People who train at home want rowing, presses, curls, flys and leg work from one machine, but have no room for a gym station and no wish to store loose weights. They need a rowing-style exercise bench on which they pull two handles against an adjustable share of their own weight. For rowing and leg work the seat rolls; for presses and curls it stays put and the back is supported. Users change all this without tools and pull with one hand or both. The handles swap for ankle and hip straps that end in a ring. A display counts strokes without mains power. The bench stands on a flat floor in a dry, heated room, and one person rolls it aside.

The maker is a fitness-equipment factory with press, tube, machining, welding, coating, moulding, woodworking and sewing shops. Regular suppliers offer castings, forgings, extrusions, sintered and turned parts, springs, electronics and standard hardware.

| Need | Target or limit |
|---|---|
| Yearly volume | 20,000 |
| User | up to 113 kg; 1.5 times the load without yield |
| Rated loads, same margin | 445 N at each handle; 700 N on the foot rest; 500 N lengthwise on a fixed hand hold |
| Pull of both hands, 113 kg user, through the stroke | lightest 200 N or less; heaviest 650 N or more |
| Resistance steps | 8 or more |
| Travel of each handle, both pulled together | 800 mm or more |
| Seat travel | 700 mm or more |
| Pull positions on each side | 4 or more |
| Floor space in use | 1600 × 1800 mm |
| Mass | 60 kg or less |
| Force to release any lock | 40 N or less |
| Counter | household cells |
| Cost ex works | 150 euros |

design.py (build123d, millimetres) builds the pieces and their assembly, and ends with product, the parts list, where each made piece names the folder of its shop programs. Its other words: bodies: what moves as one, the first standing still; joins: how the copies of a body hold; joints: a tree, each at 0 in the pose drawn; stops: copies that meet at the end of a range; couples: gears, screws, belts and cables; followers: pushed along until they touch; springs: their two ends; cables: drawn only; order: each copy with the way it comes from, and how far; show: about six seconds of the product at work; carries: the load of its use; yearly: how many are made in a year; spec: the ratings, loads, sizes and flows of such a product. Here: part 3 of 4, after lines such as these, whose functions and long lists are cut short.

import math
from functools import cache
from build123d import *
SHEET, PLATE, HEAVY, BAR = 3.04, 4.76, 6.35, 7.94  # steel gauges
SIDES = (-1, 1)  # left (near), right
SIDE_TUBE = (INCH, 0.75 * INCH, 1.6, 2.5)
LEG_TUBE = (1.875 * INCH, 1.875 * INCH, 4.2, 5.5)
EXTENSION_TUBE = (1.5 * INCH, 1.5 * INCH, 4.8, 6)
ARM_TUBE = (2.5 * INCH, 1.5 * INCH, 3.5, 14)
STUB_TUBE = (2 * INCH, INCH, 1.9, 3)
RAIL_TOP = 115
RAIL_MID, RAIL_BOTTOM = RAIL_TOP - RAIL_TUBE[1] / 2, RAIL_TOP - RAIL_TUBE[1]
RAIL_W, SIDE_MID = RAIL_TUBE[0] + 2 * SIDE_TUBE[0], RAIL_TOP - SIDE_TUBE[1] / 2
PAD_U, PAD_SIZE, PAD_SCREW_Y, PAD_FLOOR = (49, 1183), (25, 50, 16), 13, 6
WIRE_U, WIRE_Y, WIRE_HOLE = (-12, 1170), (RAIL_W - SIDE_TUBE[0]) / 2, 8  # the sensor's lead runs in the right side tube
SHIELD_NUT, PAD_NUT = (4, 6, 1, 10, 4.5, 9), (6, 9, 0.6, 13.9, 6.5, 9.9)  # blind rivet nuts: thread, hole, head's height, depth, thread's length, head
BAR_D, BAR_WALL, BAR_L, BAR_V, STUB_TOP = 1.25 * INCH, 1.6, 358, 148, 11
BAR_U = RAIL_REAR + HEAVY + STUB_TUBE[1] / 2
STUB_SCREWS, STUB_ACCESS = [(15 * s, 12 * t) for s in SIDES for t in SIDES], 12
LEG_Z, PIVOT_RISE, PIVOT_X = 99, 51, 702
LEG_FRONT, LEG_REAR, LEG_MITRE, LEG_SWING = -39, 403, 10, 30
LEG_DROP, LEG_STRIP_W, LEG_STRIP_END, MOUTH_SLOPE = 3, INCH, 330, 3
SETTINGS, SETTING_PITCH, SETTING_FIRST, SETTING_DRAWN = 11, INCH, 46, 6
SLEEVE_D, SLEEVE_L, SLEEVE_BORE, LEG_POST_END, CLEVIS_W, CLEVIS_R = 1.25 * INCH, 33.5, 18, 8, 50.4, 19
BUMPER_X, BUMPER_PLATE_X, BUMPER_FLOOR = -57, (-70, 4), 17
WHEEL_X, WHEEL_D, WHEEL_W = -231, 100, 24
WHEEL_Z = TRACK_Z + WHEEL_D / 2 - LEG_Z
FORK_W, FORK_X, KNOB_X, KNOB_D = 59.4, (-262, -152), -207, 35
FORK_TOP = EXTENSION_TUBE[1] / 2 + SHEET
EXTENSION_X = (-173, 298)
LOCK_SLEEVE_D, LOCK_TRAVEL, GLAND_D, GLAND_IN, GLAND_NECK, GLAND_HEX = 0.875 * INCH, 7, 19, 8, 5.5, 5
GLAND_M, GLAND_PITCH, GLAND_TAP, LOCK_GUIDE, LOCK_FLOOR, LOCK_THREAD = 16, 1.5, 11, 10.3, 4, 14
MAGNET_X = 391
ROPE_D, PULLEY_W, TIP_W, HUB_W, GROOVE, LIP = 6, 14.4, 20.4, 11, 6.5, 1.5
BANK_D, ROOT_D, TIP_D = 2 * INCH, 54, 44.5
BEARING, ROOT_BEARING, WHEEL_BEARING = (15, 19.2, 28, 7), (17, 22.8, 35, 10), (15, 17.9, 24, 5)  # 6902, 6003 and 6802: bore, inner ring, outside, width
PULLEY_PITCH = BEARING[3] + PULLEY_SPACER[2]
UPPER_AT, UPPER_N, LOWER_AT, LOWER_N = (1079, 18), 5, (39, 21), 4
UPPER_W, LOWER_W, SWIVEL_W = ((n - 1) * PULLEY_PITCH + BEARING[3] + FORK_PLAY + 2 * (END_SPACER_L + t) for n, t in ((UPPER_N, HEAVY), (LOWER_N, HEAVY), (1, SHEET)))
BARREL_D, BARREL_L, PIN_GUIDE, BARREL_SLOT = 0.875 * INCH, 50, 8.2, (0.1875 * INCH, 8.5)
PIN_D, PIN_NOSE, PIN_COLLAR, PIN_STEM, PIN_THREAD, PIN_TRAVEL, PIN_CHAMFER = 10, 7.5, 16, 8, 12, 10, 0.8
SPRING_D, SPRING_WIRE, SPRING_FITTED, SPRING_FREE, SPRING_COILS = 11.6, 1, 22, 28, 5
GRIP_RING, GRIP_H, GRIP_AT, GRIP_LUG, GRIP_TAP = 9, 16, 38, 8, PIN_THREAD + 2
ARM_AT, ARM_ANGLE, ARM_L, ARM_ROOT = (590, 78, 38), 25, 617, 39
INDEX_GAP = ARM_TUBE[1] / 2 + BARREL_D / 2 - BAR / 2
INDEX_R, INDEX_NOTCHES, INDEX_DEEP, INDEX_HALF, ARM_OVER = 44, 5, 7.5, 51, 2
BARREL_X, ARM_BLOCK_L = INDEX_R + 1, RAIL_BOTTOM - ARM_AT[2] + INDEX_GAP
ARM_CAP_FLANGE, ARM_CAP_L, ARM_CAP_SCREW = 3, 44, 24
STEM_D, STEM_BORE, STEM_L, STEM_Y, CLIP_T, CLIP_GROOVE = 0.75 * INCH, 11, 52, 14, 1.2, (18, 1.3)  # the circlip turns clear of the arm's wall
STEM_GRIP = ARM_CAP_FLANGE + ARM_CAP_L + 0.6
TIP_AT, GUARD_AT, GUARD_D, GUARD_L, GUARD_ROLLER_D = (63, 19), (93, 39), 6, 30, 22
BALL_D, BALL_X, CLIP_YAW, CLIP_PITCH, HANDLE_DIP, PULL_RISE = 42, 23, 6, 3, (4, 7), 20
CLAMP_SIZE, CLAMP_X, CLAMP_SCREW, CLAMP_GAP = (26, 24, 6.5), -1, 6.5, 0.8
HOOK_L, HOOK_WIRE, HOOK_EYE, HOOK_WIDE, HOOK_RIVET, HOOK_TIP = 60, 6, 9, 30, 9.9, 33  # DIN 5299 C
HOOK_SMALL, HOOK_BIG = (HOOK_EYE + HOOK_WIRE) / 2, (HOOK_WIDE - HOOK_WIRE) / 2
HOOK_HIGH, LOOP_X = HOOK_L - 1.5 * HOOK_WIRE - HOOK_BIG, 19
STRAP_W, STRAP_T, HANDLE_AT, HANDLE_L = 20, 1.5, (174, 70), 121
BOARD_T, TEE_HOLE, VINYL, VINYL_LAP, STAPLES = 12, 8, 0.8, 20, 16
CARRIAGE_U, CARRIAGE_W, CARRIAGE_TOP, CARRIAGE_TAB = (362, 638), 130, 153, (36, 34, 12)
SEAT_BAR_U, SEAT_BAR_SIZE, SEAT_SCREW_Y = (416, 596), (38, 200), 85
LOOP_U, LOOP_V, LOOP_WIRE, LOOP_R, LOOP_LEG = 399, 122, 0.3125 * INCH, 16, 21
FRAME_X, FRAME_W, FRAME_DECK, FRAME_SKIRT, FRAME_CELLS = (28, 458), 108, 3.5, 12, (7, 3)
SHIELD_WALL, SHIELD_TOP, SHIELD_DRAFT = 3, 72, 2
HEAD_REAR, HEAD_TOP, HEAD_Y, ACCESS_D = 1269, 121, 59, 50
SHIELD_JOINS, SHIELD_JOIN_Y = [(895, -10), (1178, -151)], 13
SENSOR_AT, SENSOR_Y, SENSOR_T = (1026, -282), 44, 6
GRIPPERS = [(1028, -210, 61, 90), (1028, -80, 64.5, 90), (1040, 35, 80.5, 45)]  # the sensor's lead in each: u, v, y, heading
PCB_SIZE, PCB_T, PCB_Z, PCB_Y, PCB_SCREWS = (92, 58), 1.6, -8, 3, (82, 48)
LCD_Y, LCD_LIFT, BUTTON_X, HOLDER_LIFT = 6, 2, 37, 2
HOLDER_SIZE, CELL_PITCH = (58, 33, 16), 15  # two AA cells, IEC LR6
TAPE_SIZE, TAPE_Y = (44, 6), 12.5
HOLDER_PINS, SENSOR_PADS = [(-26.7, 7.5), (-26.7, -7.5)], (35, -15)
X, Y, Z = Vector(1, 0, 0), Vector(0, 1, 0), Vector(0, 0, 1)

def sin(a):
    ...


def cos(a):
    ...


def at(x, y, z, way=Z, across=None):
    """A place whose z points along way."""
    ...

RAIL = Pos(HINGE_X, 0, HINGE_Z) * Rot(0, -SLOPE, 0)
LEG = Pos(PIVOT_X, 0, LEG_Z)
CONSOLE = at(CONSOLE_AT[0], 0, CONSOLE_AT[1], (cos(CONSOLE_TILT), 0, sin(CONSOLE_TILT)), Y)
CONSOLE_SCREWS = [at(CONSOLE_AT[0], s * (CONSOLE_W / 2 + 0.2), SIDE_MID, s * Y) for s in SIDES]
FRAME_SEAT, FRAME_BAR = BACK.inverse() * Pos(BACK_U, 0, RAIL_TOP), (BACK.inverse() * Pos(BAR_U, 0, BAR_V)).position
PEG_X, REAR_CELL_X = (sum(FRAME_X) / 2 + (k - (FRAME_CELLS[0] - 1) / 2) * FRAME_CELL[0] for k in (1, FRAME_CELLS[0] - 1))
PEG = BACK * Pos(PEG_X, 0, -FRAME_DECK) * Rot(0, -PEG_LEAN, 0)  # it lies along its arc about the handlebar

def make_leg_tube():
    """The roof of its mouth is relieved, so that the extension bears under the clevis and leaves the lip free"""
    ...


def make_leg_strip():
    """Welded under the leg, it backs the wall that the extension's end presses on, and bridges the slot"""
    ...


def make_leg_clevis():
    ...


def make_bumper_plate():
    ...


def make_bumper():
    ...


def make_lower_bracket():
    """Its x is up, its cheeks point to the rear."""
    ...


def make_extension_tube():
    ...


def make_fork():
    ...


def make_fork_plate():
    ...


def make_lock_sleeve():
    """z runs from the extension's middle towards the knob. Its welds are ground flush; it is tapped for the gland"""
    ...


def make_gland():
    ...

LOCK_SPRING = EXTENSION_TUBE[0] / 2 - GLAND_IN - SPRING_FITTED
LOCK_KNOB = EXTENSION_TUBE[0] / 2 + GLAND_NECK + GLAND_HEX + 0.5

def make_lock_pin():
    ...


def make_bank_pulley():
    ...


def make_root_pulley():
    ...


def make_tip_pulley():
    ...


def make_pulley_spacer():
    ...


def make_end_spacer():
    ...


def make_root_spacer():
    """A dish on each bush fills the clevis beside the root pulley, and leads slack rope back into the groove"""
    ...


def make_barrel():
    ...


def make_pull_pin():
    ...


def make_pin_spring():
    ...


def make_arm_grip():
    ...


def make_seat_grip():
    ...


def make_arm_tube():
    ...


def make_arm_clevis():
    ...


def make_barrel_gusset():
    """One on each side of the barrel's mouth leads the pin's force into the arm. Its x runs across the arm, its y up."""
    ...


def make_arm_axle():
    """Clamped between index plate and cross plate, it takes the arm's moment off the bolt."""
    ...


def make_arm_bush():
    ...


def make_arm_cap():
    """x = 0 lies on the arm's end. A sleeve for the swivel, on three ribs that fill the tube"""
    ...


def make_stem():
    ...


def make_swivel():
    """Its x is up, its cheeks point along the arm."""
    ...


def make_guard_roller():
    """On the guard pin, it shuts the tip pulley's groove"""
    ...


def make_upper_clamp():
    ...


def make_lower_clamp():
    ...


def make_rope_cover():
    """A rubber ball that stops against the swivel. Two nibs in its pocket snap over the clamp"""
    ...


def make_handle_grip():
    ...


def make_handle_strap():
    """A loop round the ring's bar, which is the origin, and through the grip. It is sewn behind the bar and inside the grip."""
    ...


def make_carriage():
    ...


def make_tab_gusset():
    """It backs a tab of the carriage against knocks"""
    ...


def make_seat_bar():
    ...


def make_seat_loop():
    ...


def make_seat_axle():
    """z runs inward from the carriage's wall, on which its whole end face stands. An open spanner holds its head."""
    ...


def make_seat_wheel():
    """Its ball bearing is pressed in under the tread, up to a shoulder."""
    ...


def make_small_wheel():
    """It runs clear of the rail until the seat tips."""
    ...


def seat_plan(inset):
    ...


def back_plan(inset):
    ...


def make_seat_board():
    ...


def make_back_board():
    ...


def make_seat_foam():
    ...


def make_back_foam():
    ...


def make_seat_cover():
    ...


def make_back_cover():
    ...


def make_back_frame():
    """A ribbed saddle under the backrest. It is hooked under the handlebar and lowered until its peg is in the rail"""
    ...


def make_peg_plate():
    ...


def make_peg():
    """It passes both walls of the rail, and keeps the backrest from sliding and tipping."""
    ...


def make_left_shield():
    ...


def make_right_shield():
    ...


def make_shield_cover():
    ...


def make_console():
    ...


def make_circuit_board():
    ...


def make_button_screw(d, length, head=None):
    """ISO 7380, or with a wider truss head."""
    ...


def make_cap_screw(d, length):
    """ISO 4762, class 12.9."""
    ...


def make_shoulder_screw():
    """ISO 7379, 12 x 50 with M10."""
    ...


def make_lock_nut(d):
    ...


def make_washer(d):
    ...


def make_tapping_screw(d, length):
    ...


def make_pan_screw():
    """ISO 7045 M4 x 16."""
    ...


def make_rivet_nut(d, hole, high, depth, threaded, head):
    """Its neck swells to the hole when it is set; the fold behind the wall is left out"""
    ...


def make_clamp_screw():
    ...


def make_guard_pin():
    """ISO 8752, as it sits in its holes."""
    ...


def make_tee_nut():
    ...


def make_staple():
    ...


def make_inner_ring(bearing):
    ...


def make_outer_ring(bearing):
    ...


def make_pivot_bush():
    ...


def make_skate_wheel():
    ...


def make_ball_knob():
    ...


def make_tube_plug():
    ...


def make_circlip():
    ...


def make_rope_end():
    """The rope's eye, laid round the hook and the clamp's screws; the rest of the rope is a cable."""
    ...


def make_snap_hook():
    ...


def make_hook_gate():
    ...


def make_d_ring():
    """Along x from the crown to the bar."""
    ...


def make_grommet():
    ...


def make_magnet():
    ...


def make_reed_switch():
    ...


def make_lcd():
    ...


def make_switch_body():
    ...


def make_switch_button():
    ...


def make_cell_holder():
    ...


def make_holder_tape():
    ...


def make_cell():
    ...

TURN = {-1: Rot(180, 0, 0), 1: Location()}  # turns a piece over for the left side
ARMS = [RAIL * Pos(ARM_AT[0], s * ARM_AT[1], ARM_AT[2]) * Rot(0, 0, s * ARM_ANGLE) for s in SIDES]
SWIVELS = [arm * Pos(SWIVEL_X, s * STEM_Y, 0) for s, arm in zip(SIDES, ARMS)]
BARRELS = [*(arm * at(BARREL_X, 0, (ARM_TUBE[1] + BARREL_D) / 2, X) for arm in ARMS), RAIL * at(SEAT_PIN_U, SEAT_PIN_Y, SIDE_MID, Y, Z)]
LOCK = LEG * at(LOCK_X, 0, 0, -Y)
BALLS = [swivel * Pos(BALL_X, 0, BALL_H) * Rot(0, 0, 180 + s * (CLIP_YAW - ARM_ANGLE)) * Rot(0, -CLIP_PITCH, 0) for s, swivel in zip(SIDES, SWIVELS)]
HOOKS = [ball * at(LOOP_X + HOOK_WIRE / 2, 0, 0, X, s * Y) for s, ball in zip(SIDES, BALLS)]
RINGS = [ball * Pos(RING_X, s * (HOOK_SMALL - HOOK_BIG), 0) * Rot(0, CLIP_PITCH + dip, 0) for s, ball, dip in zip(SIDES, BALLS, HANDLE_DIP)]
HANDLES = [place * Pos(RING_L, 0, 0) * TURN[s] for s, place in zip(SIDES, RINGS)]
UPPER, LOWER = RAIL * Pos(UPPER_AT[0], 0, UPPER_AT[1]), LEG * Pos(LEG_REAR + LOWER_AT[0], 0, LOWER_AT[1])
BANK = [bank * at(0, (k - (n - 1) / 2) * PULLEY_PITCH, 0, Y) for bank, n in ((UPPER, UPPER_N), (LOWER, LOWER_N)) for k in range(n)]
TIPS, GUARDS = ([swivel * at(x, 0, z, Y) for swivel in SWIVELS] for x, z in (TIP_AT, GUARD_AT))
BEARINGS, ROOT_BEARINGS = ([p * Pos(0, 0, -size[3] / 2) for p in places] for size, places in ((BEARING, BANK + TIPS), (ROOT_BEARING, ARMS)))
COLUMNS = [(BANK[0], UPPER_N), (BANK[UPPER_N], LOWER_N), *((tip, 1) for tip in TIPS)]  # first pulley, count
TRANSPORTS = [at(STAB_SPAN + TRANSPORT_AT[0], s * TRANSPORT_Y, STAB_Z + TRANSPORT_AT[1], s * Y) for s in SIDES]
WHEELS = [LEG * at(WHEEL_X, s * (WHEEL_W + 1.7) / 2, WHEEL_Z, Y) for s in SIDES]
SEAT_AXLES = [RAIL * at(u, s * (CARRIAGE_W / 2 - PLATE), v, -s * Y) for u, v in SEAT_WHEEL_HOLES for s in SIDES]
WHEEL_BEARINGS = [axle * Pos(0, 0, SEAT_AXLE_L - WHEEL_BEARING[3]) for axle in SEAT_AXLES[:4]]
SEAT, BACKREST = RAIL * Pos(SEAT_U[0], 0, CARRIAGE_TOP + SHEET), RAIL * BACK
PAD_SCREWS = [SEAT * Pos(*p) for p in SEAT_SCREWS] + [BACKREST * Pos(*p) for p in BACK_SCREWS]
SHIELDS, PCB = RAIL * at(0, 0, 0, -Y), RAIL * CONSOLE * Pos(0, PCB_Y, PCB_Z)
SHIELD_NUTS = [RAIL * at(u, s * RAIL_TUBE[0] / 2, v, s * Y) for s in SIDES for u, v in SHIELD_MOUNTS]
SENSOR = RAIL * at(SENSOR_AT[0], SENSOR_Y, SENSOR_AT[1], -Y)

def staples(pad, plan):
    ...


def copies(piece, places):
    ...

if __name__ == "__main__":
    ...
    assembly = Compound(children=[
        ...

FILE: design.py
        *copies(make_tube_plug(), [RAIL * at(BAR_U, s * BAR_L / 2, BAR_V, s * Y) for s in SIDES]),  # Tube plug
        *copies(make_button_screw(6, 10), [RAIL * at(BAR_U - STUB_TUBE[1] / 2 + STUB_TUBE[2], y, RAIL_MID + v, X) for y, v in STUB_SCREWS]),  # Stub screw
        LEG * make_leg_tube(),  # Leg tube-1
        LEG * at(0, 0, LEG_TUBE[1] / 2, -Z) * make_leg_clevis(),  # Leg clevis-1

        *copies(make_pivot_bush(), [LEG * at(0, s * SLEEVE_L / 2, PIVOT_RISE, s * Y) for s in SIDES]),  # Pivot bush
        LEG * at(0, -CLEVIS_W / 2, PIVOT_RISE, -Y) * make_shoulder_screw(),  # Pivot bolt-1

        LEG * at(0, CLEVIS_W / 2, PIVOT_RISE, Y) * make_washer(10),  # Pivot washer-1
        LEG * at(0, CLEVIS_W / 2 + 2, PIVOT_RISE, Y) * make_lock_nut(10),  # Pivot nut-1
        LEG * Pos(0, 0, -LEG_TUBE[1] / 2) * make_bumper_plate(),  # Bumper plate-1

        LEG * Pos(BUMPER_PLATE_X[1], 0, -LEG_TUBE[1] / 2) * make_leg_strip(),  # Leg strip-1
        LEG * at(BUMPER_X, 0, -LEG_TUBE[1] / 2 - BAR, -Z) * make_bumper(),  # Bumper-1
        LEG * at(BUMPER_X, 0, -LEG_TUBE[1] / 2 - BAR - BUMPER_FLOOR, -Z) * make_button_screw(8, 25),  # Bumper screw-1
        LEG * at(LEG_REAR, 0, 0, -X, Z) * make_lower_bracket(),  # Lower bracket-1
        LEG * at(MAGNET_X, LEG_TUBE[0] / 2, 0, Y) * make_magnet(),  # Magnet-1
        LEG * make_extension_tube(),  # Extension tube-1
        LEG * Pos(0, 0, FORK_TOP) * make_fork(),  # Fork-1
        LEG * at(EXTENSION_X[0] - HEAVY, 0, 0, X) * make_fork_plate(),  # Fork plate-1
        *copies(make_skate_wheel(), WHEELS),  # Leg wheel
        *copies(make_washer(8), [LEG * at(WHEEL_X, k * (WHEEL_W + 1.7) - 0.8, WHEEL_Z, Y) for k in (-1, 0, 1)]),  # Wheel washer
        LEG * at(WHEEL_X, -FORK_W / 2, WHEEL_Z, -Y) * make_cap_screw(8, 70),  # Wheel bolt-1
        LEG * at(WHEEL_X, FORK_W / 2, WHEEL_Z, Y) * make_lock_nut(8),  # Wheel nut-1
        *copies(make_ball_knob(), [LEG * Pos(KNOB_X, 0, FORK_TOP), LOCK * Pos(0, 0, LOCK_KNOB)]),  # Ball knob
        LEG * at(KNOB_X, 0, FORK_TOP - SHEET, -Z) * make_button_screw(8, 16),  # Knob screw-1
        LOCK * make_lock_sleeve(),  # Lock sleeve-1
        LOCK * Pos(0, 0, EXTENSION_TUBE[0] / 2) * make_gland(),  # Gland-1
        LOCK * make_lock_pin(),  # Lock pin-1
        *copies(make_bank_pulley(), BANK),  # Bank pulley
        *copies(make_root_pulley(), ARMS),  # Root pulley
        *copies(make_tip_pulley(), TIPS),  # Tip pulley
        *copies(make_inner_ring(BEARING), BEARINGS),  # Inner ring
        *copies(make_outer_ring(BEARING), BEARINGS),  # Outer ring
        *copies(make_inner_ring(ROOT_BEARING), ROOT_BEARINGS),  # Root inner ring
        *copies(make_outer_ring(ROOT_BEARING), ROOT_BEARINGS),  # Root outer ring
        *copies(make_pulley_spacer(), [p * Pos(0, 0, k * PULLEY_PITCH + BEARING[3] / 2) for p, n in COLUMNS for k in range(n - 1)]),  # Pulley spacer
        *copies(make_end_spacer(), [p * at(0, 0, k * PULLEY_PITCH + s * BEARING[3] / 2, s * Z) for p, n in COLUMNS for s, k in zip(SIDES, (0, n - 1))]),  # End spacer
        UPPER * at(0, -UPPER_W / 2, 0, -Y) * make_cap_screw(10, 120),  # Upper bolt-1
        LOWER * at(0, -LOWER_W / 2, 0, -Y) * make_cap_screw(10, 100),  # Lower bolt-1
        *copies(make_lock_nut(10), [UPPER * at(0, UPPER_W / 2, 0, Y), LOWER * at(0, LOWER_W / 2, 0, Y)]),  # Bank nut
        *copies(make_barrel(), BARRELS),  # Barrel
        *copies(make_pull_pin(), BARRELS),  # Pull pin
        *copies(make_pin_spring(), [*(p * Pos(0, 0, PIN_COLLAR) for p in BARRELS), LOCK * Pos(0, 0, LOCK_SPRING)]),  # Pin spring
        *copies(make_arm_grip(), [p * at(0, 0, BARREL_L, Y, Z) for p in BARRELS[:2]]),  # Arm grip
        BARRELS[2] * at(0, 0, BARREL_L, -Y, Z) * make_seat_grip(),  # Seat grip-1
        *copies(make_arm_tube(), ARMS),  # Arm tube
        *copies(make_arm_clevis(), [arm * at(ARM_ROOT, 0, 0, X, s * Y) for s, arm in zip(SIDES, ARMS)]),  # Arm clevis
        *copies(make_barrel_gusset(), [arm * at(BARREL_X + 1 + PLATE / 2, 0, 0, s * X, s * Y) * Pos(0, 0, -PLATE / 2) for arm in ARMS for s in SIDES]),  # Barrel gusset
        *copies(make_arm_axle(), ARMS),  # Arm axle
        *copies(make_arm_bush(), [arm * at(0, 0, s * ARM_TUBE[1] / 2, s * Z) for arm in ARMS for s in SIDES]),  # Arm bush
        *copies(make_root_spacer(), [arm * TURN[s] for arm in ARMS for s in SIDES]),  # Root spacer
        *copies(make_button_screw(10, 80), [arm * Pos(0, 0, INDEX_GAP + BAR) for arm in ARMS]),  # Arm bolt
        *copies(make_lock_nut(10), [arm * at(0, 0, -INDEX_GAP - PLATE, -Z) for arm in ARMS]),  # Arm nut
        *copies(make_arm_cap(), [arm * Pos(ARM_L, 0, 0) * TURN[s] for s, arm in zip(SIDES, ARMS)]),  # Arm cap
        *copies(make_tapping_screw(4.2, 16), [arm * at(ARM_L - ARM_CAP_SCREW, 0, -ARM_TUBE[1] / 2, -Z) for arm in ARMS]),  # Cap screw
        *copies(make_stem(), [p * at(0, 0, 0, -X) for p in SWIVELS]),  # Stem
        *copies(make_circlip(), [p * at(-STEM_GRIP - 0.05, 0, 0, -X) for p in SWIVELS]),  # Circlip
        *copies(make_swivel(), [p * at(0, 0, 0, -X, Z) for p in SWIVELS]),  # Swivel
        *copies(make_guard_pin(), [p * Pos(0, 0, GUARD_L / 2) for p in GUARDS]),  # Guard pin
        *copies(make_guard_roller(), GUARDS),  # Guard roller
        *copies(make_button_screw(10, 45), [p * at(0, 0, -SWIVEL_W / 2, -Z) for p in TIPS]),  # Tip bolt
        *copies(make_lock_nut(10), [p * Pos(0, 0, SWIVEL_W / 2) for p in TIPS]),  # Tip nut
        *copies(make_rope_end(), [p * at(CLAMP_X, 0, 0, Y) for p in BALLS]),  # Rope end
        *copies(make_upper_clamp(), [p * at(CLAMP_X, CLAMP_GAP / 2, 0, Y) for p in BALLS]),  # Upper clamp
        *copies(make_lower_clamp(), [p * at(CLAMP_X, -CLAMP_GAP / 2, 0, -Y) for p in BALLS]),  # Lower clamp
        *copies(make_clamp_screw(), [p * at(CLAMP_X + s * CLAMP_SCREW, CLAMP_GAP / 2 + CLAMP_SIZE[2], 0, Y) for p in BALLS for s in SIDES]),  # Clamp screw
        *copies(make_rope_cover(), [p * at(0, 0, 0, X, Z) for p in BALLS]),  # Rope cover
        *copies(make_snap_hook(), HOOKS),  # Snap hook
        *copies(make_hook_gate(), HOOKS),  # Hook gate
        *copies(make_d_ring(), [p * Rot(90, 0, 0) for p in RINGS]),  # Handle ring
        *copies(make_handle_strap(), HANDLES),  # Handle strap
        *copies(make_handle_grip(), [p * at(*HANDLE_AT, 0, Y) for p in HANDLES]),  # Handle grip
        RAIL * Pos(0, 0, CARRIAGE_TOP) * make_carriage(),  # Carriage-1
        *copies(make_tab_gusset(), [RAIL * at(u + s * (CARRIAGE_TAB[2] - PLATE), 0, CARRIAGE_TOP - PLATE, s * Y, -s * X) for s, u in zip(SIDES, CARRIAGE_U)]),  # Tab gusset
        *copies(make_seat_bar(), [RAIL * Pos(u, 0, CARRIAGE_TOP) for u in SEAT_BAR_U]),  # Seat bar
        *copies(make_seat_loop(), [RAIL * at(LOOP_U, s * CARRIAGE_W / 2, LOOP_V, X, s * Y) for s in SIDES]),  # Seat loop
        *copies(make_seat_wheel(), SEAT_AXLES[:4]),  # Seat wheel
        *copies(make_small_wheel(), SEAT_AXLES[4:]),  # Small wheel
        *copies(make_inner_ring(WHEEL_BEARING), WHEEL_BEARINGS),  # Wheel inner ring
        *copies(make_outer_ring(WHEEL_BEARING), WHEEL_BEARINGS),  # Wheel outer ring
        *copies(make_seat_axle(), SEAT_AXLES),  # Seat axle
        *copies(make_button_screw(8, 16), [p * at(0, 0, -PLATE, -Z) for p in SEAT_AXLES]),  # Wheel screw
        SEAT * make_seat_board(),  # Seat board-1
        SEAT * make_seat_foam(),  # Seat foam-1
        SEAT * make_seat_cover(),  # Seat cover-1
        BACKREST * make_back_board(),  # Back board-1
        BACKREST * make_back_foam(),  # Back foam-1
        BACKREST * make_back_cover(),  # Back cover-1
        BACKREST * make_back_frame(),  # Back frame-1
        BACKREST * Pos(PEG_X, 0, -FRAME_DECK) * make_peg_plate(),  # Peg plate-1
        RAIL * PEG * Pos(0, 0, -1.5) * make_peg(),  # Peg-1
        *copies(make_button_screw(6, 20), [p * at(0, 0, -FRAME_DECK - HEAVY, -Z) for p in PAD_SCREWS[4:6]]),  # Peg screw
        *copies(make_tee_nut(), [p * Pos(0, 0, BOARD_T) for p in PAD_SCREWS]),  # Tee nut
        *copies(make_button_screw(6, 16), [p * at(0, 0, -t, -Z) for places, t in ((PAD_SCREWS[:4], SHEET), (PAD_SCREWS[6:], FRAME_DECK + 1.6)) for p in places]),  # Board screw
        *copies(make_washer(6), [p * at(0, 0, -FRAME_DECK, -Z) for p in PAD_SCREWS[6:]]),  # Frame washer
        *copies(make_staple(), staples(SEAT, seat_plan) + staples(BACKREST, back_plan)),  # Staple
        SHIELDS * make_left_shield(),  # Left shield-1
        SHIELDS * make_right_shield(),  # Right shield-1
        *copies(make_tapping_screw(4.2, 25), [SHIELDS * Pos(*p, SHIELD_JOIN_Y) for p in SHIELD_JOINS]),  # Joining screw
        *copies(make_rivet_nut(*SHIELD_NUT), SHIELD_NUTS),  # Shield nut
        *copies(make_pan_screw(), [p * Pos(0, 0, SHIELD_NUT[2] + SHIELD_WALL) for p in SHIELD_NUTS]),  # Shield screw
        RAIL * at(HEAD_REAR, 0, RAIL_MID, X) * make_shield_cover(),  # Shield cover-1
        RAIL * at(BAR_U + STUB_TUBE[1] / 2 + 2.5, 0, RAIL_MID, X) * make_tapping_screw(4.2, 13),  # Cover screw-1
        *copies(make_grommet(), [RAIL * at(u, WIRE_Y, SIDE_MID - s * SIDE_TUBE[1] / 2, -s * Z) for s, u in zip(SIDES, WIRE_U)]),  # Grommet
        SENSOR * make_reed_switch(),  # Reed switch-1
        SENSOR * Pos(0, 0, SENSOR_T) * make_tapping_screw(2.9, 13),  # Sensor screw-1
        RAIL * CONSOLE * make_console(),  # Console-1
        *copies(make_tapping_screw(4.2, 9.5), [RAIL * place for place in CONSOLE_SCREWS]),  # Console screw
        PCB * Pos(0, 0, -PCB_T) * make_circuit_board(),  # Circuit board-1
        *copies(make_tapping_screw(2.2, 6.5), [PCB * at(s * PCB_SCREWS[0] / 2, t * PCB_SCREWS[1] / 2, -PCB_T, -Z) for s in SIDES for t in SIDES]),  # PCB screw
        PCB * make_lcd(),  # Display-1
        *copies(make_switch_body(), [PCB * Pos(s * BUTTON_X, 0, 0) for s in SIDES]),  # Switch body
        *copies(make_switch_button(), [PCB * Pos(s * BUTTON_X, 0, 0) for s in SIDES]),  # Switch button
        PCB * at(0, 0, -PCB_T, -Z) * make_cell_holder(),  # Cell holder-1
        *copies(make_holder_tape(), [PCB * at(0, s * TAPE_Y, -PCB_T, -Z) for s in SIDES]),  # Holder tape
        *copies(make_cell(), [PCB * at(-way * 25.15, k * CELL_PITCH, -PCB_T - HOLDER_LIFT - 8.65, way * X) for k, way in ((-0.5, 1), (0.5, -1))]),  # Cell
    ])


def named(*pieces):
    """Copies by name: "Axle" is Axle-1, ("Saddle", 1, 2) are Saddle-1 and Saddle-2."""
    return [f"{p[0]}-{k}" for p in ((p, 1) if isinstance(p, str) else p for p in pieces) for k in p[1:]]


def point(place, x=0, y=0, z=0):
    return [round(v, 3) for v in (place * Pos(x, y, z)).position]


def way(place, x=0, y=0, z=0):
    return [round(v, 6) for v in ((place * Pos(x, y, z)).position - place.position).normalized()]


def made(material, finish, *names, **more):
    return {name: {"folder": name.lower().replace(" ", "_"), "material": material, "finish": finish, **more} for name in names}


def standard(size, *names):
    return {name: {"bought": size} for name in names}


def unit(name, sold_as, material, finish, grams, **more):
    return {name: {"bought": sold_as, "material": material, "finish": finish, "grams": grams, **more}}


def thread(male, d, pitch, start, end, axis=Z):
    return [{"male": male, "d": d, "pitch": pitch, "from": list(axis * start), "to": list(axis * end)}]


STEEL, FRAME_PAINT, DARK_PAINT, BLACK = "mild steel S235", "#b4b8bd paint", "#4d5157 paint", "#2b2c2f plastic"
PIECES = {
    **made(STEEL, FRAME_PAINT, "Base tube", "Saddle", "Front post", "Cross tube", "Front stabilizer", "Rear stabilizer", "Wheel bracket", "Hinge bracket", "Left side tube",
           "Right side tube", "Front plate", "Rear plate", "Arm block", "Cross plate", "Leg post", "Pivot sleeve", "Upper bracket", "Stop bar", "Barrel", "Barrel gusset",
           "Carriage", "Tab gusset", "Seat bar", "Seat loop", "Root keeper", "Bank keeper"),
    **made(STEEL, DARK_PAINT, "Foot plate", "Handlebar", "Handlebar stub", "Leg clevis", "Bumper plate", "Stem", "Swivel", "Leg strip"),
    **made("structural steel S355", FRAME_PAINT, "Track", "Arm tube", "Arm clevis"),
    **made("structural steel S700MC", FRAME_PAINT, "Rail tube"),
    **made("structural steel S700MC", DARK_PAINT, "Leg tube", "Extension tube"),
    **made("structural steel S355", DARK_PAINT, "Lower bracket", "Fork", "Fork plate", "Peg", "Peg plate"),
    **made("steel C45", FRAME_PAINT, "Index plate"),
    **made("alloy steel 42CrMo4", "blackened steel", "Arm axle"),
    **made(STEEL, DARK_PAINT, "Lock sleeve", threads=thread(False, GLAND_M, GLAND_PITCH, EXTENSION_TUBE[0] / 2, EXTENSION_TUBE[0] / 2 - GLAND_TAP)),

    **made(STEEL, "zinc steel", "Wheel spacer", "Stabilizer spacer"),
    **made("free-cutting steel 11SMnPb30", "zinc steel", "Axle"),
    **made("cold-heading steel C10C", "zinc steel", "Gland", threads=thread(True, GLAND_M, GLAND_PITCH, -GLAND_IN, 0)),
    **made("cold-heading steel C10C", "zinc steel", "Seat axle"),
    **made("bolt steel 23MnB4", "zinc steel", "Lock pin"),
    **made("bolt steel 23MnB4", "zinc steel", "Pull pin", threads=thread(True, 6, 1, BARREL_L, BARREL_L + PIN_THREAD)),
    **made("spring steel", "blackened steel", "Pin spring"),

    **made("sintered steel", "blackened steel", "Arm bush", "Pulley spacer", "End spacer", "Cover spacer"),
    **made("zinc", "zinc", "Upper clamp", "Lower clamp"),
    **made("PVC", BLACK, "End cap"),
    **made("PP", BLACK, "Transport wheel", "Hinge cover", "Handle grip", "Root spacer"),
    **made("PP-GF30", BLACK, "Back frame"),
    **made("PA6", BLACK, "Hinge bushing", "Bank pulley", "Root pulley", "Tip pulley", "Guard roller"),
    **made("PA6-GF30", BLACK, "Arm cap"),
    **made("PA6-GF30", BLACK, "Arm grip", "Seat grip", threads=thread(False, 6, 1, 0, GRIP_TAP, X)),
    **made("acetal (POM)", BLACK, "Seat wheel", "Small wheel"),
    **made("ABS", "#5c6066 plastic", "Left shield", "Right shield", "Shield cover", "Console"),
    **made("rubber", "black rubber", "Bumper", "Stop pad", "Rope cover"),
    **made("plywood", "plywood", "Seat board", "Back board"),
    **made("foam", "grey foam", "Seat foam", "Back foam"),
    **made("fabric", "#33353a vinyl", "Seat cover", "Back cover"),
    **made("fabric", "black webbing", "Handle strap"),
    **made("FR4", "green", "Circuit board"),
    **standard("ISO7040 M10", "Stabilizer nut", "Transport nut", "Pivot nut", "Bank nut", "Arm nut", "Tip nut"),
    **standard("ISO7040 M8", "Wheel nut"),
    **standard("ISO7089 M8", "Axle washer", "Wheel washer"),
    **standard("ISO7089 M10", "Pivot washer"),
    **standard("BEARING 6902", "Inner ring", "Outer ring"),
    **standard("BEARING 6003", "Root inner ring", "Root outer ring"),
    **standard("BEARING 6802", "Wheel inner ring", "Wheel outer ring"),
    **standard("ISO7380 M10x80", "Arm bolt"),
    **standard("ISO4017 M10x60", "Transport bolt"),
    **standard("ISO7380 M10x45", "Tip bolt"),
    **standard("ISO4762 M8x70", "Wheel bolt"),
    **standard("ISO7380 M8x25", "Bumper screw"),
    **standard("ISO7380 M8x20", "Axle screw"),
    **standard("ISO7380 M8x16", "Knob screw", "Wheel screw"),
    **standard("ISO7380 M6x10", "Stub screw"),
    **standard("ISO7380 M6x16", "Board screw"),
    **standard("ISO7380 M6x20", "Pad screw", "Peg screw"),
    **standard("ISO7045 M4x16", "Shield screw"),
    **standard("ISO4762 M10x120", "Upper bolt"),
    **standard("ISO4762 M10x100", "Lower bolt"),
    **standard("ISO10642 M4x12", "Clamp screw"),
    **standard("TAPPING 4.2x25", "Joining screw"),
    **standard("TAPPING 4.2x16", "Cap screw"),
    **standard("TAPPING 4.2x13", "Cover screw"),
    **standard("TAPPING 4.2x9.5", "Console screw", "Sole screw"),
    **standard("TAPPING 2.9x13", "Sensor screw"),
    **standard("TAPPING 2.2x6.5", "PCB screw"),
    **standard("MAGNET 15x5", "Magnet"),
    **standard("CELL AA", "Cell"),
    **unit("Frame washer", "large or penny washer ISO7093 M6, 18 x 1.6, zinc steel", "zinc steel", "zinc steel", 2.8),
    **unit("Pad nut", "blind rivet nut M6, reduced head, sheet 0.5-3, steel", "zinc steel", "zinc steel", 3.36, threads=thread(False, 6, 1, PAD_NUT[4] - PAD_NUT[3], -PAD_NUT[3])),
    **unit("Shield nut", "blind rivet nut M4, flat head, sheet 0.5-3, steel", "zinc steel", "zinc steel", 1.38, threads=thread(False, 4, 0.7, SHIELD_NUT[4] - SHIELD_NUT[3], -SHIELD_NUT[3])),
    **unit("Grommet", "rubber grommet for an 8 mm hole, 8 x 5, 1.5 mm panel", "rubber", "black rubber", 0.5, flexible=True),
    **unit("Pivot bolt", "shoulder screw 12 x 50, M10, ISO 7379, 12.9", "alloy steel 12.9", "blackened steel", 67, threads=thread(True, 10, 1.5, -53, -66)),
    **unit("Foot screw", "truss head screw M6 x 12, hexagon drive", "steel", "zinc steel", 8, threads=thread(True, 6, 1, 0, -12)),
    **unit("Carriage bolt", "carriage bolt M10 x 80, DIN 603, class 4.6, zinc plated", "zinc steel", "zinc steel", 51.3, threads=thread(True, 10, 1.5, -80, -54)),
    **unit("Guard pin", "slotted spring pin ISO 8752 6 x 30, heavy duty, 26.04 kN", "spring steel", "oiled spring steel", 3.9),
    **unit("Tee nut", "knock-in tee nut M6, knurled barrel 8 x 9, flange 19", "mild steel", "zinc steel", 4, threads=thread(False, 6, 1, -9, 1.3)),
    **unit("Staple", "staple 80/8, crown 12.8 x leg 8, upholstery", "zinc steel", "zinc steel", 0.13),
    **unit("Pivot bush", "flanged sintered bush 12 x 18 x 12, flange 24 x 3", "sintered bronze SINT-A50, oil-soaked", "bronze", 15.1),
    **unit("Leg wheel", "polyurethane skate wheel 100 x 24, bore 8, on two ball races", "polyurethane", "#6a6d72 plastic", 150),
    **unit("Ball knob", "ball knob 35 mm, M8, black", "phenolic plastic", BLACK, 29, threads=thread(False, 8, 1.25, 0, 15)),
    **unit("Tube plug", "tube end plug for tube dia. 31.75 x 1-2.5", "polyethylene", BLACK, 4),
    **unit("Circlip", "shaft circlip DIN 471 19 x 1.2, groove 18 x 1.3", "spring steel", "blackened spring steel", 1.2, flexible=True),
    **unit("Rope end", "braided polyester rope 6 mm", "polyester rope", "black rope", 2),
    **unit("Snap hook", "snap hook DIN 5299 C 60 x 6, zinc steel, 120 kg", "mild steel", "zinc steel", 21.8),
    **unit("Hook gate", "snap hook DIN 5299 C 60 x 6, zinc steel, 120 kg", "mild steel", "zinc steel", 6.2),
    **unit("Handle ring", "welded D-ring 25 x 4", "mild steel", "zinc steel", 8),
    **unit("Reed switch", "flat reed sensor, normally open, 50 V 0.1 A, two-core lead", "ABS", BLACK, 4),
    **unit("Display", "stroke counter LCD, 4 digits, 3 V, 12 pins", "glass", "grey glass", 7.3),
    **unit("Switch body", "tactile switch 12 x 12 x 12, through-hole, 2.6 N", "pa6", BLACK, 0.85),
    **unit("Switch button", "tactile switch 12 x 12 x 12, through-hole, 2.6 N", "pom", "grey plastic", 0.44),
    **unit("Cell holder", "battery holder 2 x AA with spring contacts and board pins, 3 V", "ABS", BLACK, 10),
    **unit("Holder tape", "double-sided acrylic foam tape 6 x 2, strip of 44", "foam", "grey foam", 0.35),
}

U, V, PULL = way(RAIL, x=1), way(RAIL, z=1), way(RAIL, -cos(PULL_RISE), 0, sin(PULL_RISE))
PAIR = (("left", 1, -1), ("right", 2, 1))
PULLEYS = [(f"Bank pulley-{k + 1}", "rail" if k < UPPER_N else "leg", place) for k, place in enumerate(BANK)]
PULLEYS += [(f"Tip pulley-{k}", f"{side} swivel", TIPS[k - 1]) for side, k, _ in PAIR] + [(f"Root pulley-{k}", "rail", ARMS[k - 1]) for _, k, _ in PAIR]
RACES = [named(("Inner ring", k), ("Outer ring", k)) for k in range(1, len(BANK + TIPS) + 1)] + [named(("Root inner ring", k), ("Root outer ring", k)) for _, k, _ in PAIR]
ROLLERS = [(f"Transport wheel-{k + 1}", "base", place) for k, place in enumerate(TRANSPORTS)] + [(f"Leg wheel-{k + 1}", "extension", place) for k, place in enumerate(WHEELS)]
ROLLERS += [(copy, "seat", place) for copy, place in zip(named(("Seat wheel", 1, 2, 3, 4), ("Small wheel", 1, 2)), SEAT_AXLES)]
PINS = [("left pin", "left arm", "Arm grip-1"), ("right pin", "right arm", "Arm grip-2"), ("seat pin", "seat", "Seat grip-1")]
RIVET_NUTS = [("Pad nut", 1, 2, 3, 4), ("Shield nut", 1, 2, 3, 4)]
SEAT_STAPLES, BACK_STAPLES = (("Staple", *range(first, first + STAPLES)) for first in (1, 1 + STAPLES))

BODIES = {
    "base": [],
    "rail": named("Rail tube", "Left side tube", "Right side tube", "Front plate", "Rear plate", "Hinge bracket", ("Index plate", 1, 2), "Arm block", "Root keeper", "Cross plate",
                  "Leg post", "Pivot sleeve", "Upper bracket", "Bank keeper", "Stop bar", "Axle", ("Hinge cover", 1, 2), ("Cover spacer", 1, 2), ("Axle washer", 1, 2), ("Axle screw", 1, 2),
                  ("Stop pad", 1, 2), *RIVET_NUTS, ("Pad screw", 1, 2, 3, 4), "Foot plate", ("Foot screw", 1, 2, 3, 4), "Handlebar", "Handlebar stub", ("Tube plug", 1, 2),
                  ("Stub screw", 1, 2, 3, 4), ("Pivot bush", 1, 2), ("Pulley spacer", 1, 2, 3, 4), ("End spacer", 1, 2), "Upper bolt", "Bank nut", ("Arm axle", 1, 2), ("Arm bolt", 1, 2), ("Arm nut", 1, 2),
                  "Left shield", "Right shield", ("Joining screw", 1, 2), ("Shield screw", 1, 2, 3, 4), "Shield cover", "Cover screw", "Reed switch", "Sensor screw", ("Grommet", 1, 2),
                  "Console", ("Console screw", 1, 2), "Circuit board", ("PCB screw", 1, 2, 3, 4), "Display", ("Switch body", 1, 2), "Cell holder", ("Holder tape", 1, 2), ("Cell", 1, 2)),
    "leg": named("Leg tube", "Leg clevis", "Pivot bolt", "Pivot washer", "Pivot nut", "Bumper plate", "Leg strip", "Bumper", "Bumper screw", "Lower bracket", ("Bank keeper", 2), "Magnet",
                 ("Pulley spacer", 5, 6, 7), ("End spacer", 3, 4), "Lower bolt", ("Bank nut", 2)),
    "extension": named("Extension tube", "Fork", "Fork plate", ("Wheel washer", 1, 2, 3), "Wheel bolt", "Wheel nut", "Ball knob", "Knob screw", "Lock sleeve", "Gland", ("Pin spring", 4)),
    "lock pin": named("Lock pin", ("Ball knob", 2)),
    "seat": named("Carriage", ("Tab gusset", 1, 2), ("Seat bar", 1, 2), ("Seat loop", 1, 2), ("Barrel", 3), ("Pin spring", 3), ("Seat axle", *range(1, 7)), ("Wheel screw", *range(1, 7)), "Seat board", "Seat foam",
                  "Seat cover", ("Wheel inner ring", 1, 2, 3, 4), ("Tee nut", 1, 2, 3, 4), ("Board screw", 1, 2, 3, 4), SEAT_STAPLES),
    "backrest": named("Back frame", "Back board", "Back foam", "Back cover", "Peg", "Peg plate", ("Tee nut", 5, 6, 7, 8),
                      ("Peg screw", 1, 2), ("Board screw", 5, 6), ("Frame washer", 1, 2), BACK_STAPLES),
    **{body: [f"Pull pin-{k}", handle] for k, (body, _, handle) in enumerate(PINS, 1)},
    **{copy.lower(): [copy] for copy, _, _ in ROLLERS},
    **{f"seat wheel-{k}": named(("Seat wheel", k), ("Wheel outer ring", k)) for k in range(1, 5)},
}
for side, k, s in PAIR:
    both = (2 * k - 1, 2 * k)
    BODIES[f"{side} arm"] = named(*[(name, k) for name in ("Arm tube", "Arm clevis", "Barrel", "Pin spring", "Arm cap", "Cap screw")], ("Arm bush", *both), ("Root spacer", *both), ("Barrel gusset", *both))
    BODIES[f"{side} swivel"] = named(*[(name, k) for name in ("Swivel", "Stem", "Guard pin", "Guard roller", "Circlip", "Tip bolt", "Tip nut")], ("End spacer", 3 + 2 * k, 4 + 2 * k))
    BODIES[f"{side} handle"] = named(*[(name, k) for name in ("Rope end", "Upper clamp", "Lower clamp", "Rope cover", "Snap hook", "Handle ring", "Handle strap", "Handle grip")], ("Clamp screw", *both))
    BODIES[f"{side} gate"] = [f"Hook gate-{k}"]
    BODIES[f"{side} button"] = [f"Switch button-{k}"]
for (copy, on, _), (inner, outer) in zip(PULLEYS, RACES):
    BODIES[copy.lower()] = [copy, outer]
    BODIES[on].append(inner)


def joined(how, piece, *others):
    return [[other, *named(piece), how] for other in named(*others)]


JOINS = [  # Welds are MIG. Screws in metal that have no lock nut, the gland and the knobs are set with threadlocker
    *joined("weld", "Rail tube", "Left side tube", "Right side tube", "Front plate", "Rear plate", "Hinge bracket", ("Index plate", 1, 2), "Arm block", "Leg post", "Upper bracket", "Stop bar"),
    *joined("weld", "Front plate", "Left side tube", "Right side tube"),
    *joined("weld", "Arm block", "Cross plate", "Root keeper"),
    *joined("weld", "Upper bracket", "Bank keeper"),
    *joined("weld", "Lower bracket", ("Bank keeper", 2)),
    *joined("weld", "Peg plate", "Peg"),
    *joined("weld", "Leg post", "Pivot sleeve"),
    *joined("weld", "Front post", "Saddle", "Cross tube"),
    *joined("weld", "Rear stabilizer", ("Wheel bracket", 1, 2)),
    *joined("weld", "Handlebar stub", "Handlebar"),
    *joined("weld", "Leg tube", "Leg clevis", "Bumper plate", "Leg strip", "Lower bracket"),
    *joined("weld", "Bumper plate", "Leg strip"),
    *joined("weld", "Extension tube", "Fork", "Fork plate", "Lock sleeve"),
    *joined("weld", "Fork", "Fork plate"),
    *joined("weld", "Carriage", ("Tab gusset", 1, 2), ("Seat bar", 1, 2), ("Seat loop", 1, 2), ("Barrel", 3)),
    *joined("press", "Front stabilizer", ("End cap", 1, 2)),  # each cap only wedges on its taper, and its sole screw keeps it
    *joined("press", "Rear stabilizer", ("End cap", 3, 4)),
    *joined("press", "Cross tube", ("Hinge bushing", 1, 2)),
    *[[f"Wheel outer ring-{k}", f"Seat wheel-{k}", "press"] for k in range(1, 5)],
    *joined("press", "Pivot sleeve", ("Pivot bush", 1, 2)),
    *joined("press", "Handlebar", ("Tube plug", 1, 2)),
    *joined("press", "Seat board", ("Tee nut", 1, 2, 3, 4)),
    *joined("press", "Back board", ("Tee nut", 5, 6, 7, 8)),
    *joined("crimp", "Rail tube", *RIVET_NUTS),
    *joined("snap", "Right side tube", ("Grommet", 1, 2)),
    *joined("glue", "Leg tube", "Magnet"),
    *joined("glue", "Seat board", "Seat foam"),
    *joined("glue", "Back board", "Back foam"),
    *joined("solder", "Circuit board", "Display", ("Switch body", 1, 2), "Cell holder"),
    *[[copy, outer, "overmould"] for (copy, _, _), (_, outer) in zip(PULLEYS, RACES)],
]
for side, k, s in PAIR:
    JOINS += [
        *joined("weld", ("Base tube", k), ("Saddle", 1, 2), "Track", "Front post"),
        *joined("weld", ("Arm tube", k), ("Arm clevis", k), ("Barrel", k), ("Barrel gusset", 2 * k - 1, 2 * k)),  # to the clevis all round, filling the flares of its bends
        *joined("weld", ("Barrel", k), ("Barrel gusset", 2 * k - 1, 2 * k)),
        *joined("weld", ("Swivel", k), ("Stem", k)),
        *joined("press", ("Swivel", k), ("Guard pin", k)),
        *joined("glue", ("Holder tape", k), "Circuit board", "Cell holder"),
        *joined("press", ("Arm clevis", k), ("Arm bush", 2 * k - 1, 2 * k)),
        *joined("snap", ("Rope cover", k), ("Upper clamp", k), ("Lower clamp", k)),
        *joined("clamp", ("Rope end", k), ("Upper clamp", k), ("Lower clamp", k)),
        *joined("linked", ("Snap hook", k), ("Rope end", k), ("Handle ring", k)),
        *joined("linked", ("Handle strap", k), ("Handle ring", k), ("Handle grip", k)),
    ]


def joint(kind, moves, on, place, axis=None, **more):
    """Named after the body that moves; its axis is the place's z unless given."""
    return {"name": moves, "type": kind, "on": on, "moves": moves, "at": point(place), "axis": axis or way(place, z=1), **more}


PIVOT = LEG * Pos(0, 0, PIVOT_RISE)
RAISED = PIVOT * Rot(0, -LEG_SWING, 0) * PIVOT.inverse() * LOWER
STROKE = round(LOWER_N * ((UPPER.position - LOWER.position).length - (UPPER.position - RAISED.position).length))  # at each handle
SETTING_RANGE = [round(k * SETTING_PITCH, 1) for k in (-SETTING_DRAWN, SETTINGS - 1 - SETTING_DRAWN)]
SEAT_RANGE = [round(pad - end - s * (PAD_SIZE[0] / 2 + CARRIAGE_TAB[2]), 1) for pad, end, s in zip(PAD_U, CARRIAGE_U, SIDES)]
BACK_LIFT, BACK_AWAY = 30, 400  # its front is lifted so far about the handlebar, and then it is drawn forward
UNHOOK = BACKREST * Pos(FRAME_BAR) * Rot(0, BACK_LIFT, 0)
ARM_RANGE = [-ARM_OVER, 180 - 2 * ARM_ANGLE + ARM_OVER]
JOINTS = [
    joint("hinge", "rail", "base", RAIL, list(-Y), range=[0, 30]),  # the rope lifts it by 24 degrees at most; no stop ends the range, and by hand it swings further
    joint("hinge", "leg", "rail", PIVOT, list(-Y), range=[-LEG_DROP, LEG_SWING]),  # at rest it hangs in the rope and keeps it taut: it sinks by 1.8 degrees with both arms forward
    joint("slide", "extension", "leg", LEG, list(X), range=SETTING_RANGE, after={"lock pin": LOCK_TRAVEL}, holds_by=["Lock pin-1", "Leg tube-1"]),
    joint("slide", "lock pin", "extension", LOCK, range=[0, LOCK_TRAVEL]),
    joint("turn-slide", "backrest", "rail", UNHOOK, way(UNHOOK, -1), about=list(Y), range={"turn": [0, BACK_LIFT], "slide": [0, BACK_AWAY]}, after={"backrest.turn": BACK_LIFT}, loose=True),
    joint("slide", "seat", "rail", SEAT, U, range=SEAT_RANGE, after={"seat pin.slide": PIN_TRAVEL}, holds_by=["Pull pin-3", "Right side tube-1"]),
    joint("turn-slide", "seat pin", "seat", BARRELS[2], range={"slide": [0, PIN_TRAVEL], "turn": [0, 90]}, after={"seat pin.slide": PIN_TRAVEL}),
    *[joint("hinge", copy.lower(), on, place) for copy, on, place in PULLEYS + ROLLERS],
]
STOPS = [
    {"joint": "rail", "at": 0, "between": ["Bumper-1", "Track-1"]},
    {"joint": "leg", "at": LEG_SWING, "between": ["Leg tube-1", "Stop bar-1"]},
    *[{"joint": "extension", "at": end, "between": ["Gland-1", "Leg tube-1"]} for end in SETTING_RANGE],
    *[{"joint": "seat", "at": end, "between": ["Carriage-1", f"Stop pad-{k}"]} for k, end in enumerate(SEAT_RANGE, 1)],
]
for side, k, s in PAIR:
    arm = ARMS[k - 1]
    JOINTS += [
        joint("hinge", f"{side} arm", "rail", arm, way(arm, z=s), range=ARM_RANGE, after={f"{side} pin": PIN_TRAVEL}, holds_by=[f"Pull pin-{k}", f"Index plate-{k}"]),
        joint("slide", f"{side} pin", f"{side} arm", BARRELS[k - 1], range=[0, PIN_TRAVEL]),
        joint("hinge", f"{side} swivel", f"{side} arm", SWIVELS[k - 1], way(arm, x=1), slack=True),
        joint("slide", f"{side} handle", f"{side} swivel", BALLS[k - 1], PULL, range=[0, STROKE], slack=True),  # it goes where the hand takes it, and its links swing
        joint("hinge", f"{side} gate", f"{side} handle", HOOKS[k - 1] * at(HOOK_SMALL, 0, HOOK_RIVET, -Y), range=[0, 30]),
        joint("slide", f"{side} button", "rail", PCB * Pos(s * BUTTON_X, 0, 0), way(PCB, z=-1), range=[0, 0.3]),
    ]
    STOPS += [{"joint": f"{side} arm", "at": end, "between": [f"Barrel-{k}", f"Index plate-{k}"]} for end in ARM_RANGE]
    STOPS += [{"joint": f"{side} handle", "at": 0, "between": [f"Rope cover-{k}", f"Swivel-{k}"]}]

SPRINGS = [
    {"copy": f"Pin spring-{k}", "from": [moving, point(place, z=start)], "to": [fixed, point(place, z=start + SPRING_FITTED)]}
    for k, (moving, fixed, place, start) in enumerate([*((pin, on, barrel, PIN_COLLAR) for (pin, on, _), barrel in zip(PINS, BARRELS)), ("lock pin", "extension", LOCK, LOCK_SPRING)], 1)
]


def wrap(body, place, d, start, end):
    """The rope's way round a pulley, between two angles about its z."""
    r, turn = d / 2 - GROOVE + ROPE_D / 2 + 0.3, math.copysign(1, end - start)
    return [[body, point(place, r * cos(a), r * sin(a)), way(place, -turn * sin(a), turn * cos(a))] for a in (start, (start + end) / 2, end)]


def back(run):
    return [[body, place, [-c for c in heading]] for body, place, heading in run[::-1]]


def half_rope(side, k, s):
    """From a handle through its arm and two pairs of the banks' pulleys."""
    ball, arm, upper, lower = BALLS[k - 1], ARMS[k - 1], BANK[:UPPER_N][::-s], BANK[UPPER_N:][::-s]
    return [
        [f"{side} handle", point(ball, CLAMP_X - CLAMP_SCREW - ROPE_D), way(ball, -1)],
        *wrap(f"{side} swivel", TIPS[k - 1], TIP_D, -44, 90),
        [f"{side} arm", point(arm, ARM_L - STEM_GRIP, s * STEM_Y), way(arm, -1)],
        *wrap(f"{side} arm", arm, ROOT_D, s * 90, s * 180)[:2],
        *wrap("rail", arm, ROOT_D, s * 180, s * (270 - ARM_ANGLE))[1:],
        *wrap("rail", upper[0], BANK_D, -90, 10),
        *wrap("leg", lower[0], BANK_D, 0, 180),
        *wrap("rail", upper[1], BANK_D, -170, 10),
        *wrap("leg", lower[1], BANK_D, 0, 180),
    ]


# One rope runs from eye to eye; its two eyes stand as pieces so that the clamps can grip them
ROPE = half_rope(*PAIR[0]) + wrap("rail", BANK[2], BANK_D, -170, 10) + back(half_rope(*PAIR[1]))
SENSOR_WIRE = [  # a plug, a knot behind each grommet and a spare loop for changing the cells are left out
    ["rail", point(SENSOR, 0, 5, SENSOR_T / 2), V],
    *[["rail", point(RAIL, u, y, v), way(RAIL, cos(heading), 0, sin(heading))] for u, v, y, heading in GRIPPERS],
    *[["rail", point(RAIL, WIRE_U[1], WIRE_Y, v), V] for v in (80, SIDE_MID - SIDE_TUBE[1] / 2)],
    *[["rail", point(RAIL, u, WIRE_Y - 5, SIDE_MID - 3), way(RAIL, -1)] for u in (WIRE_U[1] - 15, WIRE_U[0] + 15)],
    ["rail", point(RAIL, WIRE_U[0], WIRE_Y, RAIL_TOP), V],
    ["rail", point(PCB, *SENSOR_PADS, -PCB_T), way(PCB, z=1)],
]


def put(heading, travel, *pieces, **more):
    return {"put": [p for p in pieces if isinstance(p, str) and p[0] == "@"] or named(*pieces), "from": list(heading), "travel": travel, **more}


def group(name, first, *steps):
    return {"group": name, "steps": [{"put": named(*first) if isinstance(first, list) else named(first)}, *steps]}

def column(name, number, first, count, heading):
    """Pulleys and spacers in turn, plugged together aside before they go into their bracket."""
    spacers = [*(("Pulley spacer", first - number + k) for k in range(1, count)), ("End spacer", 2 * number)]
    return group(name, ("End spacer", 2 * number - 1), *[step for k, spacer in enumerate(spacers, first) for step in (put(heading, 30, f"@pulley {k}"), put(heading, 30, spacer))])


def upholster(name, place, first, nails):
    up, down = way(place, z=1), way(place, z=-1)
    return [put(up, 30, ("Tee nut", *range(first, first + 4))), put(up, 60, f"{name} foam"), put(up, 80, f"{name} cover"), put(down, 20, nails)]


def roller_steps(k, heading):
    inward, outward = (way(SEAT_AXLES[k - 1], z=s) for s in (1, -1))
    wheel = [("Seat wheel", k), put(inward, 10, ("Wheel inner ring", k), ("Wheel outer ring", k))] if k <= 4 else [("Small wheel", k - 4)]
    return [group(f"roller {k}", *wheel, put(inward, 30, ("Seat axle", k))), put(heading, 45, f"@roller {k}"), put(outward, 20, ("Wheel screw", k))]

def arm_steps(side, k, s):
    arm, ball, both = ARMS[k - 1], BALLS[k - 1], (2 * k - 1, 2 * k)
    out, inward, up, down, across = way(arm, 1), way(arm, -1), way(arm, z=1), way(arm, z=-1), way(arm, y=1)
    hook = HOOKS[k - 1]
    clip_on = {"put": named(("Handle ring", k)), "turn": {"at": point(hook, HOOK_SMALL - HOOK_BIG, 0, HOOK_HIGH), "axis": way(hook, y=1), "angle": 90},
               "path": [[15 * c for c in way(hook, z=-1)], [30 * c for c in way(hook, 1)]], "aside": {f"Hook gate-{k}": [11 * c for c in way(hook, -1)]}}
    return [
        column(f"{side} tip", 2 + k, 9 + k, 1, across),
        group(f"{side} swivel", ("Swivel", k), put(inward, 20, ("Stem", k)), put(out, 40, ("Guard roller", k)), put(across, 40, ("Guard pin", k)), put(down, 80, f"@{side} tip"),
              put(way(arm, y=-1), 60, ("Tip bolt", k)), put(across, 20, ("Tip nut", k))),
        group(f"{side} cap", ("Arm cap", k), put(out, 70, f"@{side} swivel"), put(inward, 20, ("Circlip", k))),
        group(f"{side} arm", ("Arm tube", k), put(inward, 20, ("Arm clevis", k)), put(up, 30, ("Barrel", k)), put(out, 60, ("Barrel gusset", *both)), put(inward, 60, ("Pin spring", k)), put(inward, 80, ("Pull pin", k)),
              put(out, 30, ("Arm grip", k)), put(inward, 80, f"@pulley {11 + k}"), put(inward, 80, ("Root spacer", *both)),
              put(down, 30, ("Arm bush", both[0])), put(up, 30, ("Arm bush", both[1])), put(down, 70, ("Arm axle", k)),
              put(out, 70, f"@{side} cap"), put(down, 30, ("Cap screw", k))),
        put(out, 90, f"@{side} arm"), put(up, 90, ("Arm bolt", k)), put(down, 20, ("Arm nut", k)),
        group(f"{side} handle", [("Snap hook", k), ("Hook gate", k)], clip_on, {"put": named(("Rope end", k)), "in_place": "threaded"},
              put(way(ball, y=-1), 20, ("Lower clamp", k)), put(way(ball, y=1), 20, ("Upper clamp", k)), put(way(ball, y=1), 20, ("Clamp screw", *both)),
              put(way(ball, -1), 50, ("Rope cover", k)), put(V, 40, ("Handle grip", k)), {"put": named(("Handle strap", k)), "in_place": "threaded"}),
        put(V, 60, f"@{side} handle"),
    ]


FRONT, DOWN = way(RAIL, -1), way(RAIL, z=-1)
ORDER = [  # The rope is reeved through both banks before the shields close, and through the arms before it is clamped; it has no step of its own
    {"put": ["Track-1"]}, put(-Y, 30, "Base tube"), put(Y, 30, ("Base tube", 2)), put(-X, 40, "Saddle"), put(X, 40, ("Saddle", 2)), put(V, 80, "Front post"), put(V, 40, "Cross tube"),
    put(-Y, 30, "Hinge bushing"), put(Y, 30, ("Hinge bushing", 2)),
    group("front foot", "Front stabilizer", put(-Y, 70, "End cap"), put(Y, 70, ("End cap", 2)), put(-Z, 20, ("Sole screw", 1, 2)), put(X, 70, ("Stabilizer spacer", 1, 2))),
    put(-X, 60, "@front foot"), put(-X, 90, ("Carriage bolt", 1, 2)), put(X, 25, ("Stabilizer nut", 1, 2)),
    *[group(f"transport {k}", ("Transport wheel", k), put(Y, 50, ("Wheel spacer", k))) for k in (1, 2)],
    group("rear foot", "Rear stabilizer", put(X, 50, ("Wheel bracket", 1, 2)), put(X, 70, "@transport 1"), put(X, 70, "@transport 2"), put(-Y, 70, "Transport bolt"), put(Y, 70, ("Transport bolt", 2)),
          put(Y, 25, "Transport nut"), put(-Y, 25, ("Transport nut", 2)), put(-Y, 70, ("End cap", 3)), put(Y, 70, ("End cap", 4)), put(-Z, 20, ("Sole screw", 3, 4)), put(-X, 70, ("Stabilizer spacer", 3, 4))),
    put(X, 60, "@rear foot"), put(X, 90, ("Carriage bolt", 3, 4)), put(-X, 25, ("Stabilizer nut", 3, 4)),
    *[{"group": f"pulley {k}", "steps": [{"put": rings}, {"put": [copy], "from": way(place, z=1), "travel": 20}]}  # moulded round its bearing
      for k, ((copy, _, place), rings) in enumerate(zip(PULLEYS, RACES), 1)],
    column("upper bank", 1, 1, UPPER_N, Y), column("lower bank", 2, 6, LOWER_N, Y),
    group("extension", "Extension tube", put(-Y, 50, "Lock sleeve"), put(-X, 20, "Fork plate"), put(Z, 90, "Fork"), put(-Z, 90, "Knob screw"), put(Z, 20, "Ball knob"),
          put(-Z, 100, ("Wheel washer", 1, 2, 3)), put(-Z, 110, ("Leg wheel", 1, 2)), put(-Y, 80, "Wheel bolt"), put(Y, 20, "Wheel nut")),
    group("leg", "Leg tube", put(Z, 20, "Leg clevis"), put(-Z, 20, "Bumper plate"), put(-Z, 20, "Leg strip"), put(X, 20, "Lower bracket"), put(X, 40, ("Bank keeper", 2)),
          put(-Z, 50, "Bumper"), put(-Z, 70, "Bumper screw"), put(Y, 20, "Magnet"),
          put(-X, 350, "@extension"), put(-Y, 60, "Lock pin"), put(-Y, 70, ("Pin spring", 4)), put(-Y, 40, "Gland"), put(-Y, 20, ("Ball knob", 2)),
          put(X, 80, "@lower bank"), put(-Y, 120, "Lower bolt"), put(Y, 20, ("Bank nut", 2))),
    group("handlebar", "Handlebar stub", put(V, 30, "Handlebar"), put(-Y, 20, "Tube plug"), put(Y, 20, ("Tube plug", 2))),
    group("right shield", "Right shield", put(-Y, 60, "Reed switch"), put(-Y, 60, "Sensor screw")),
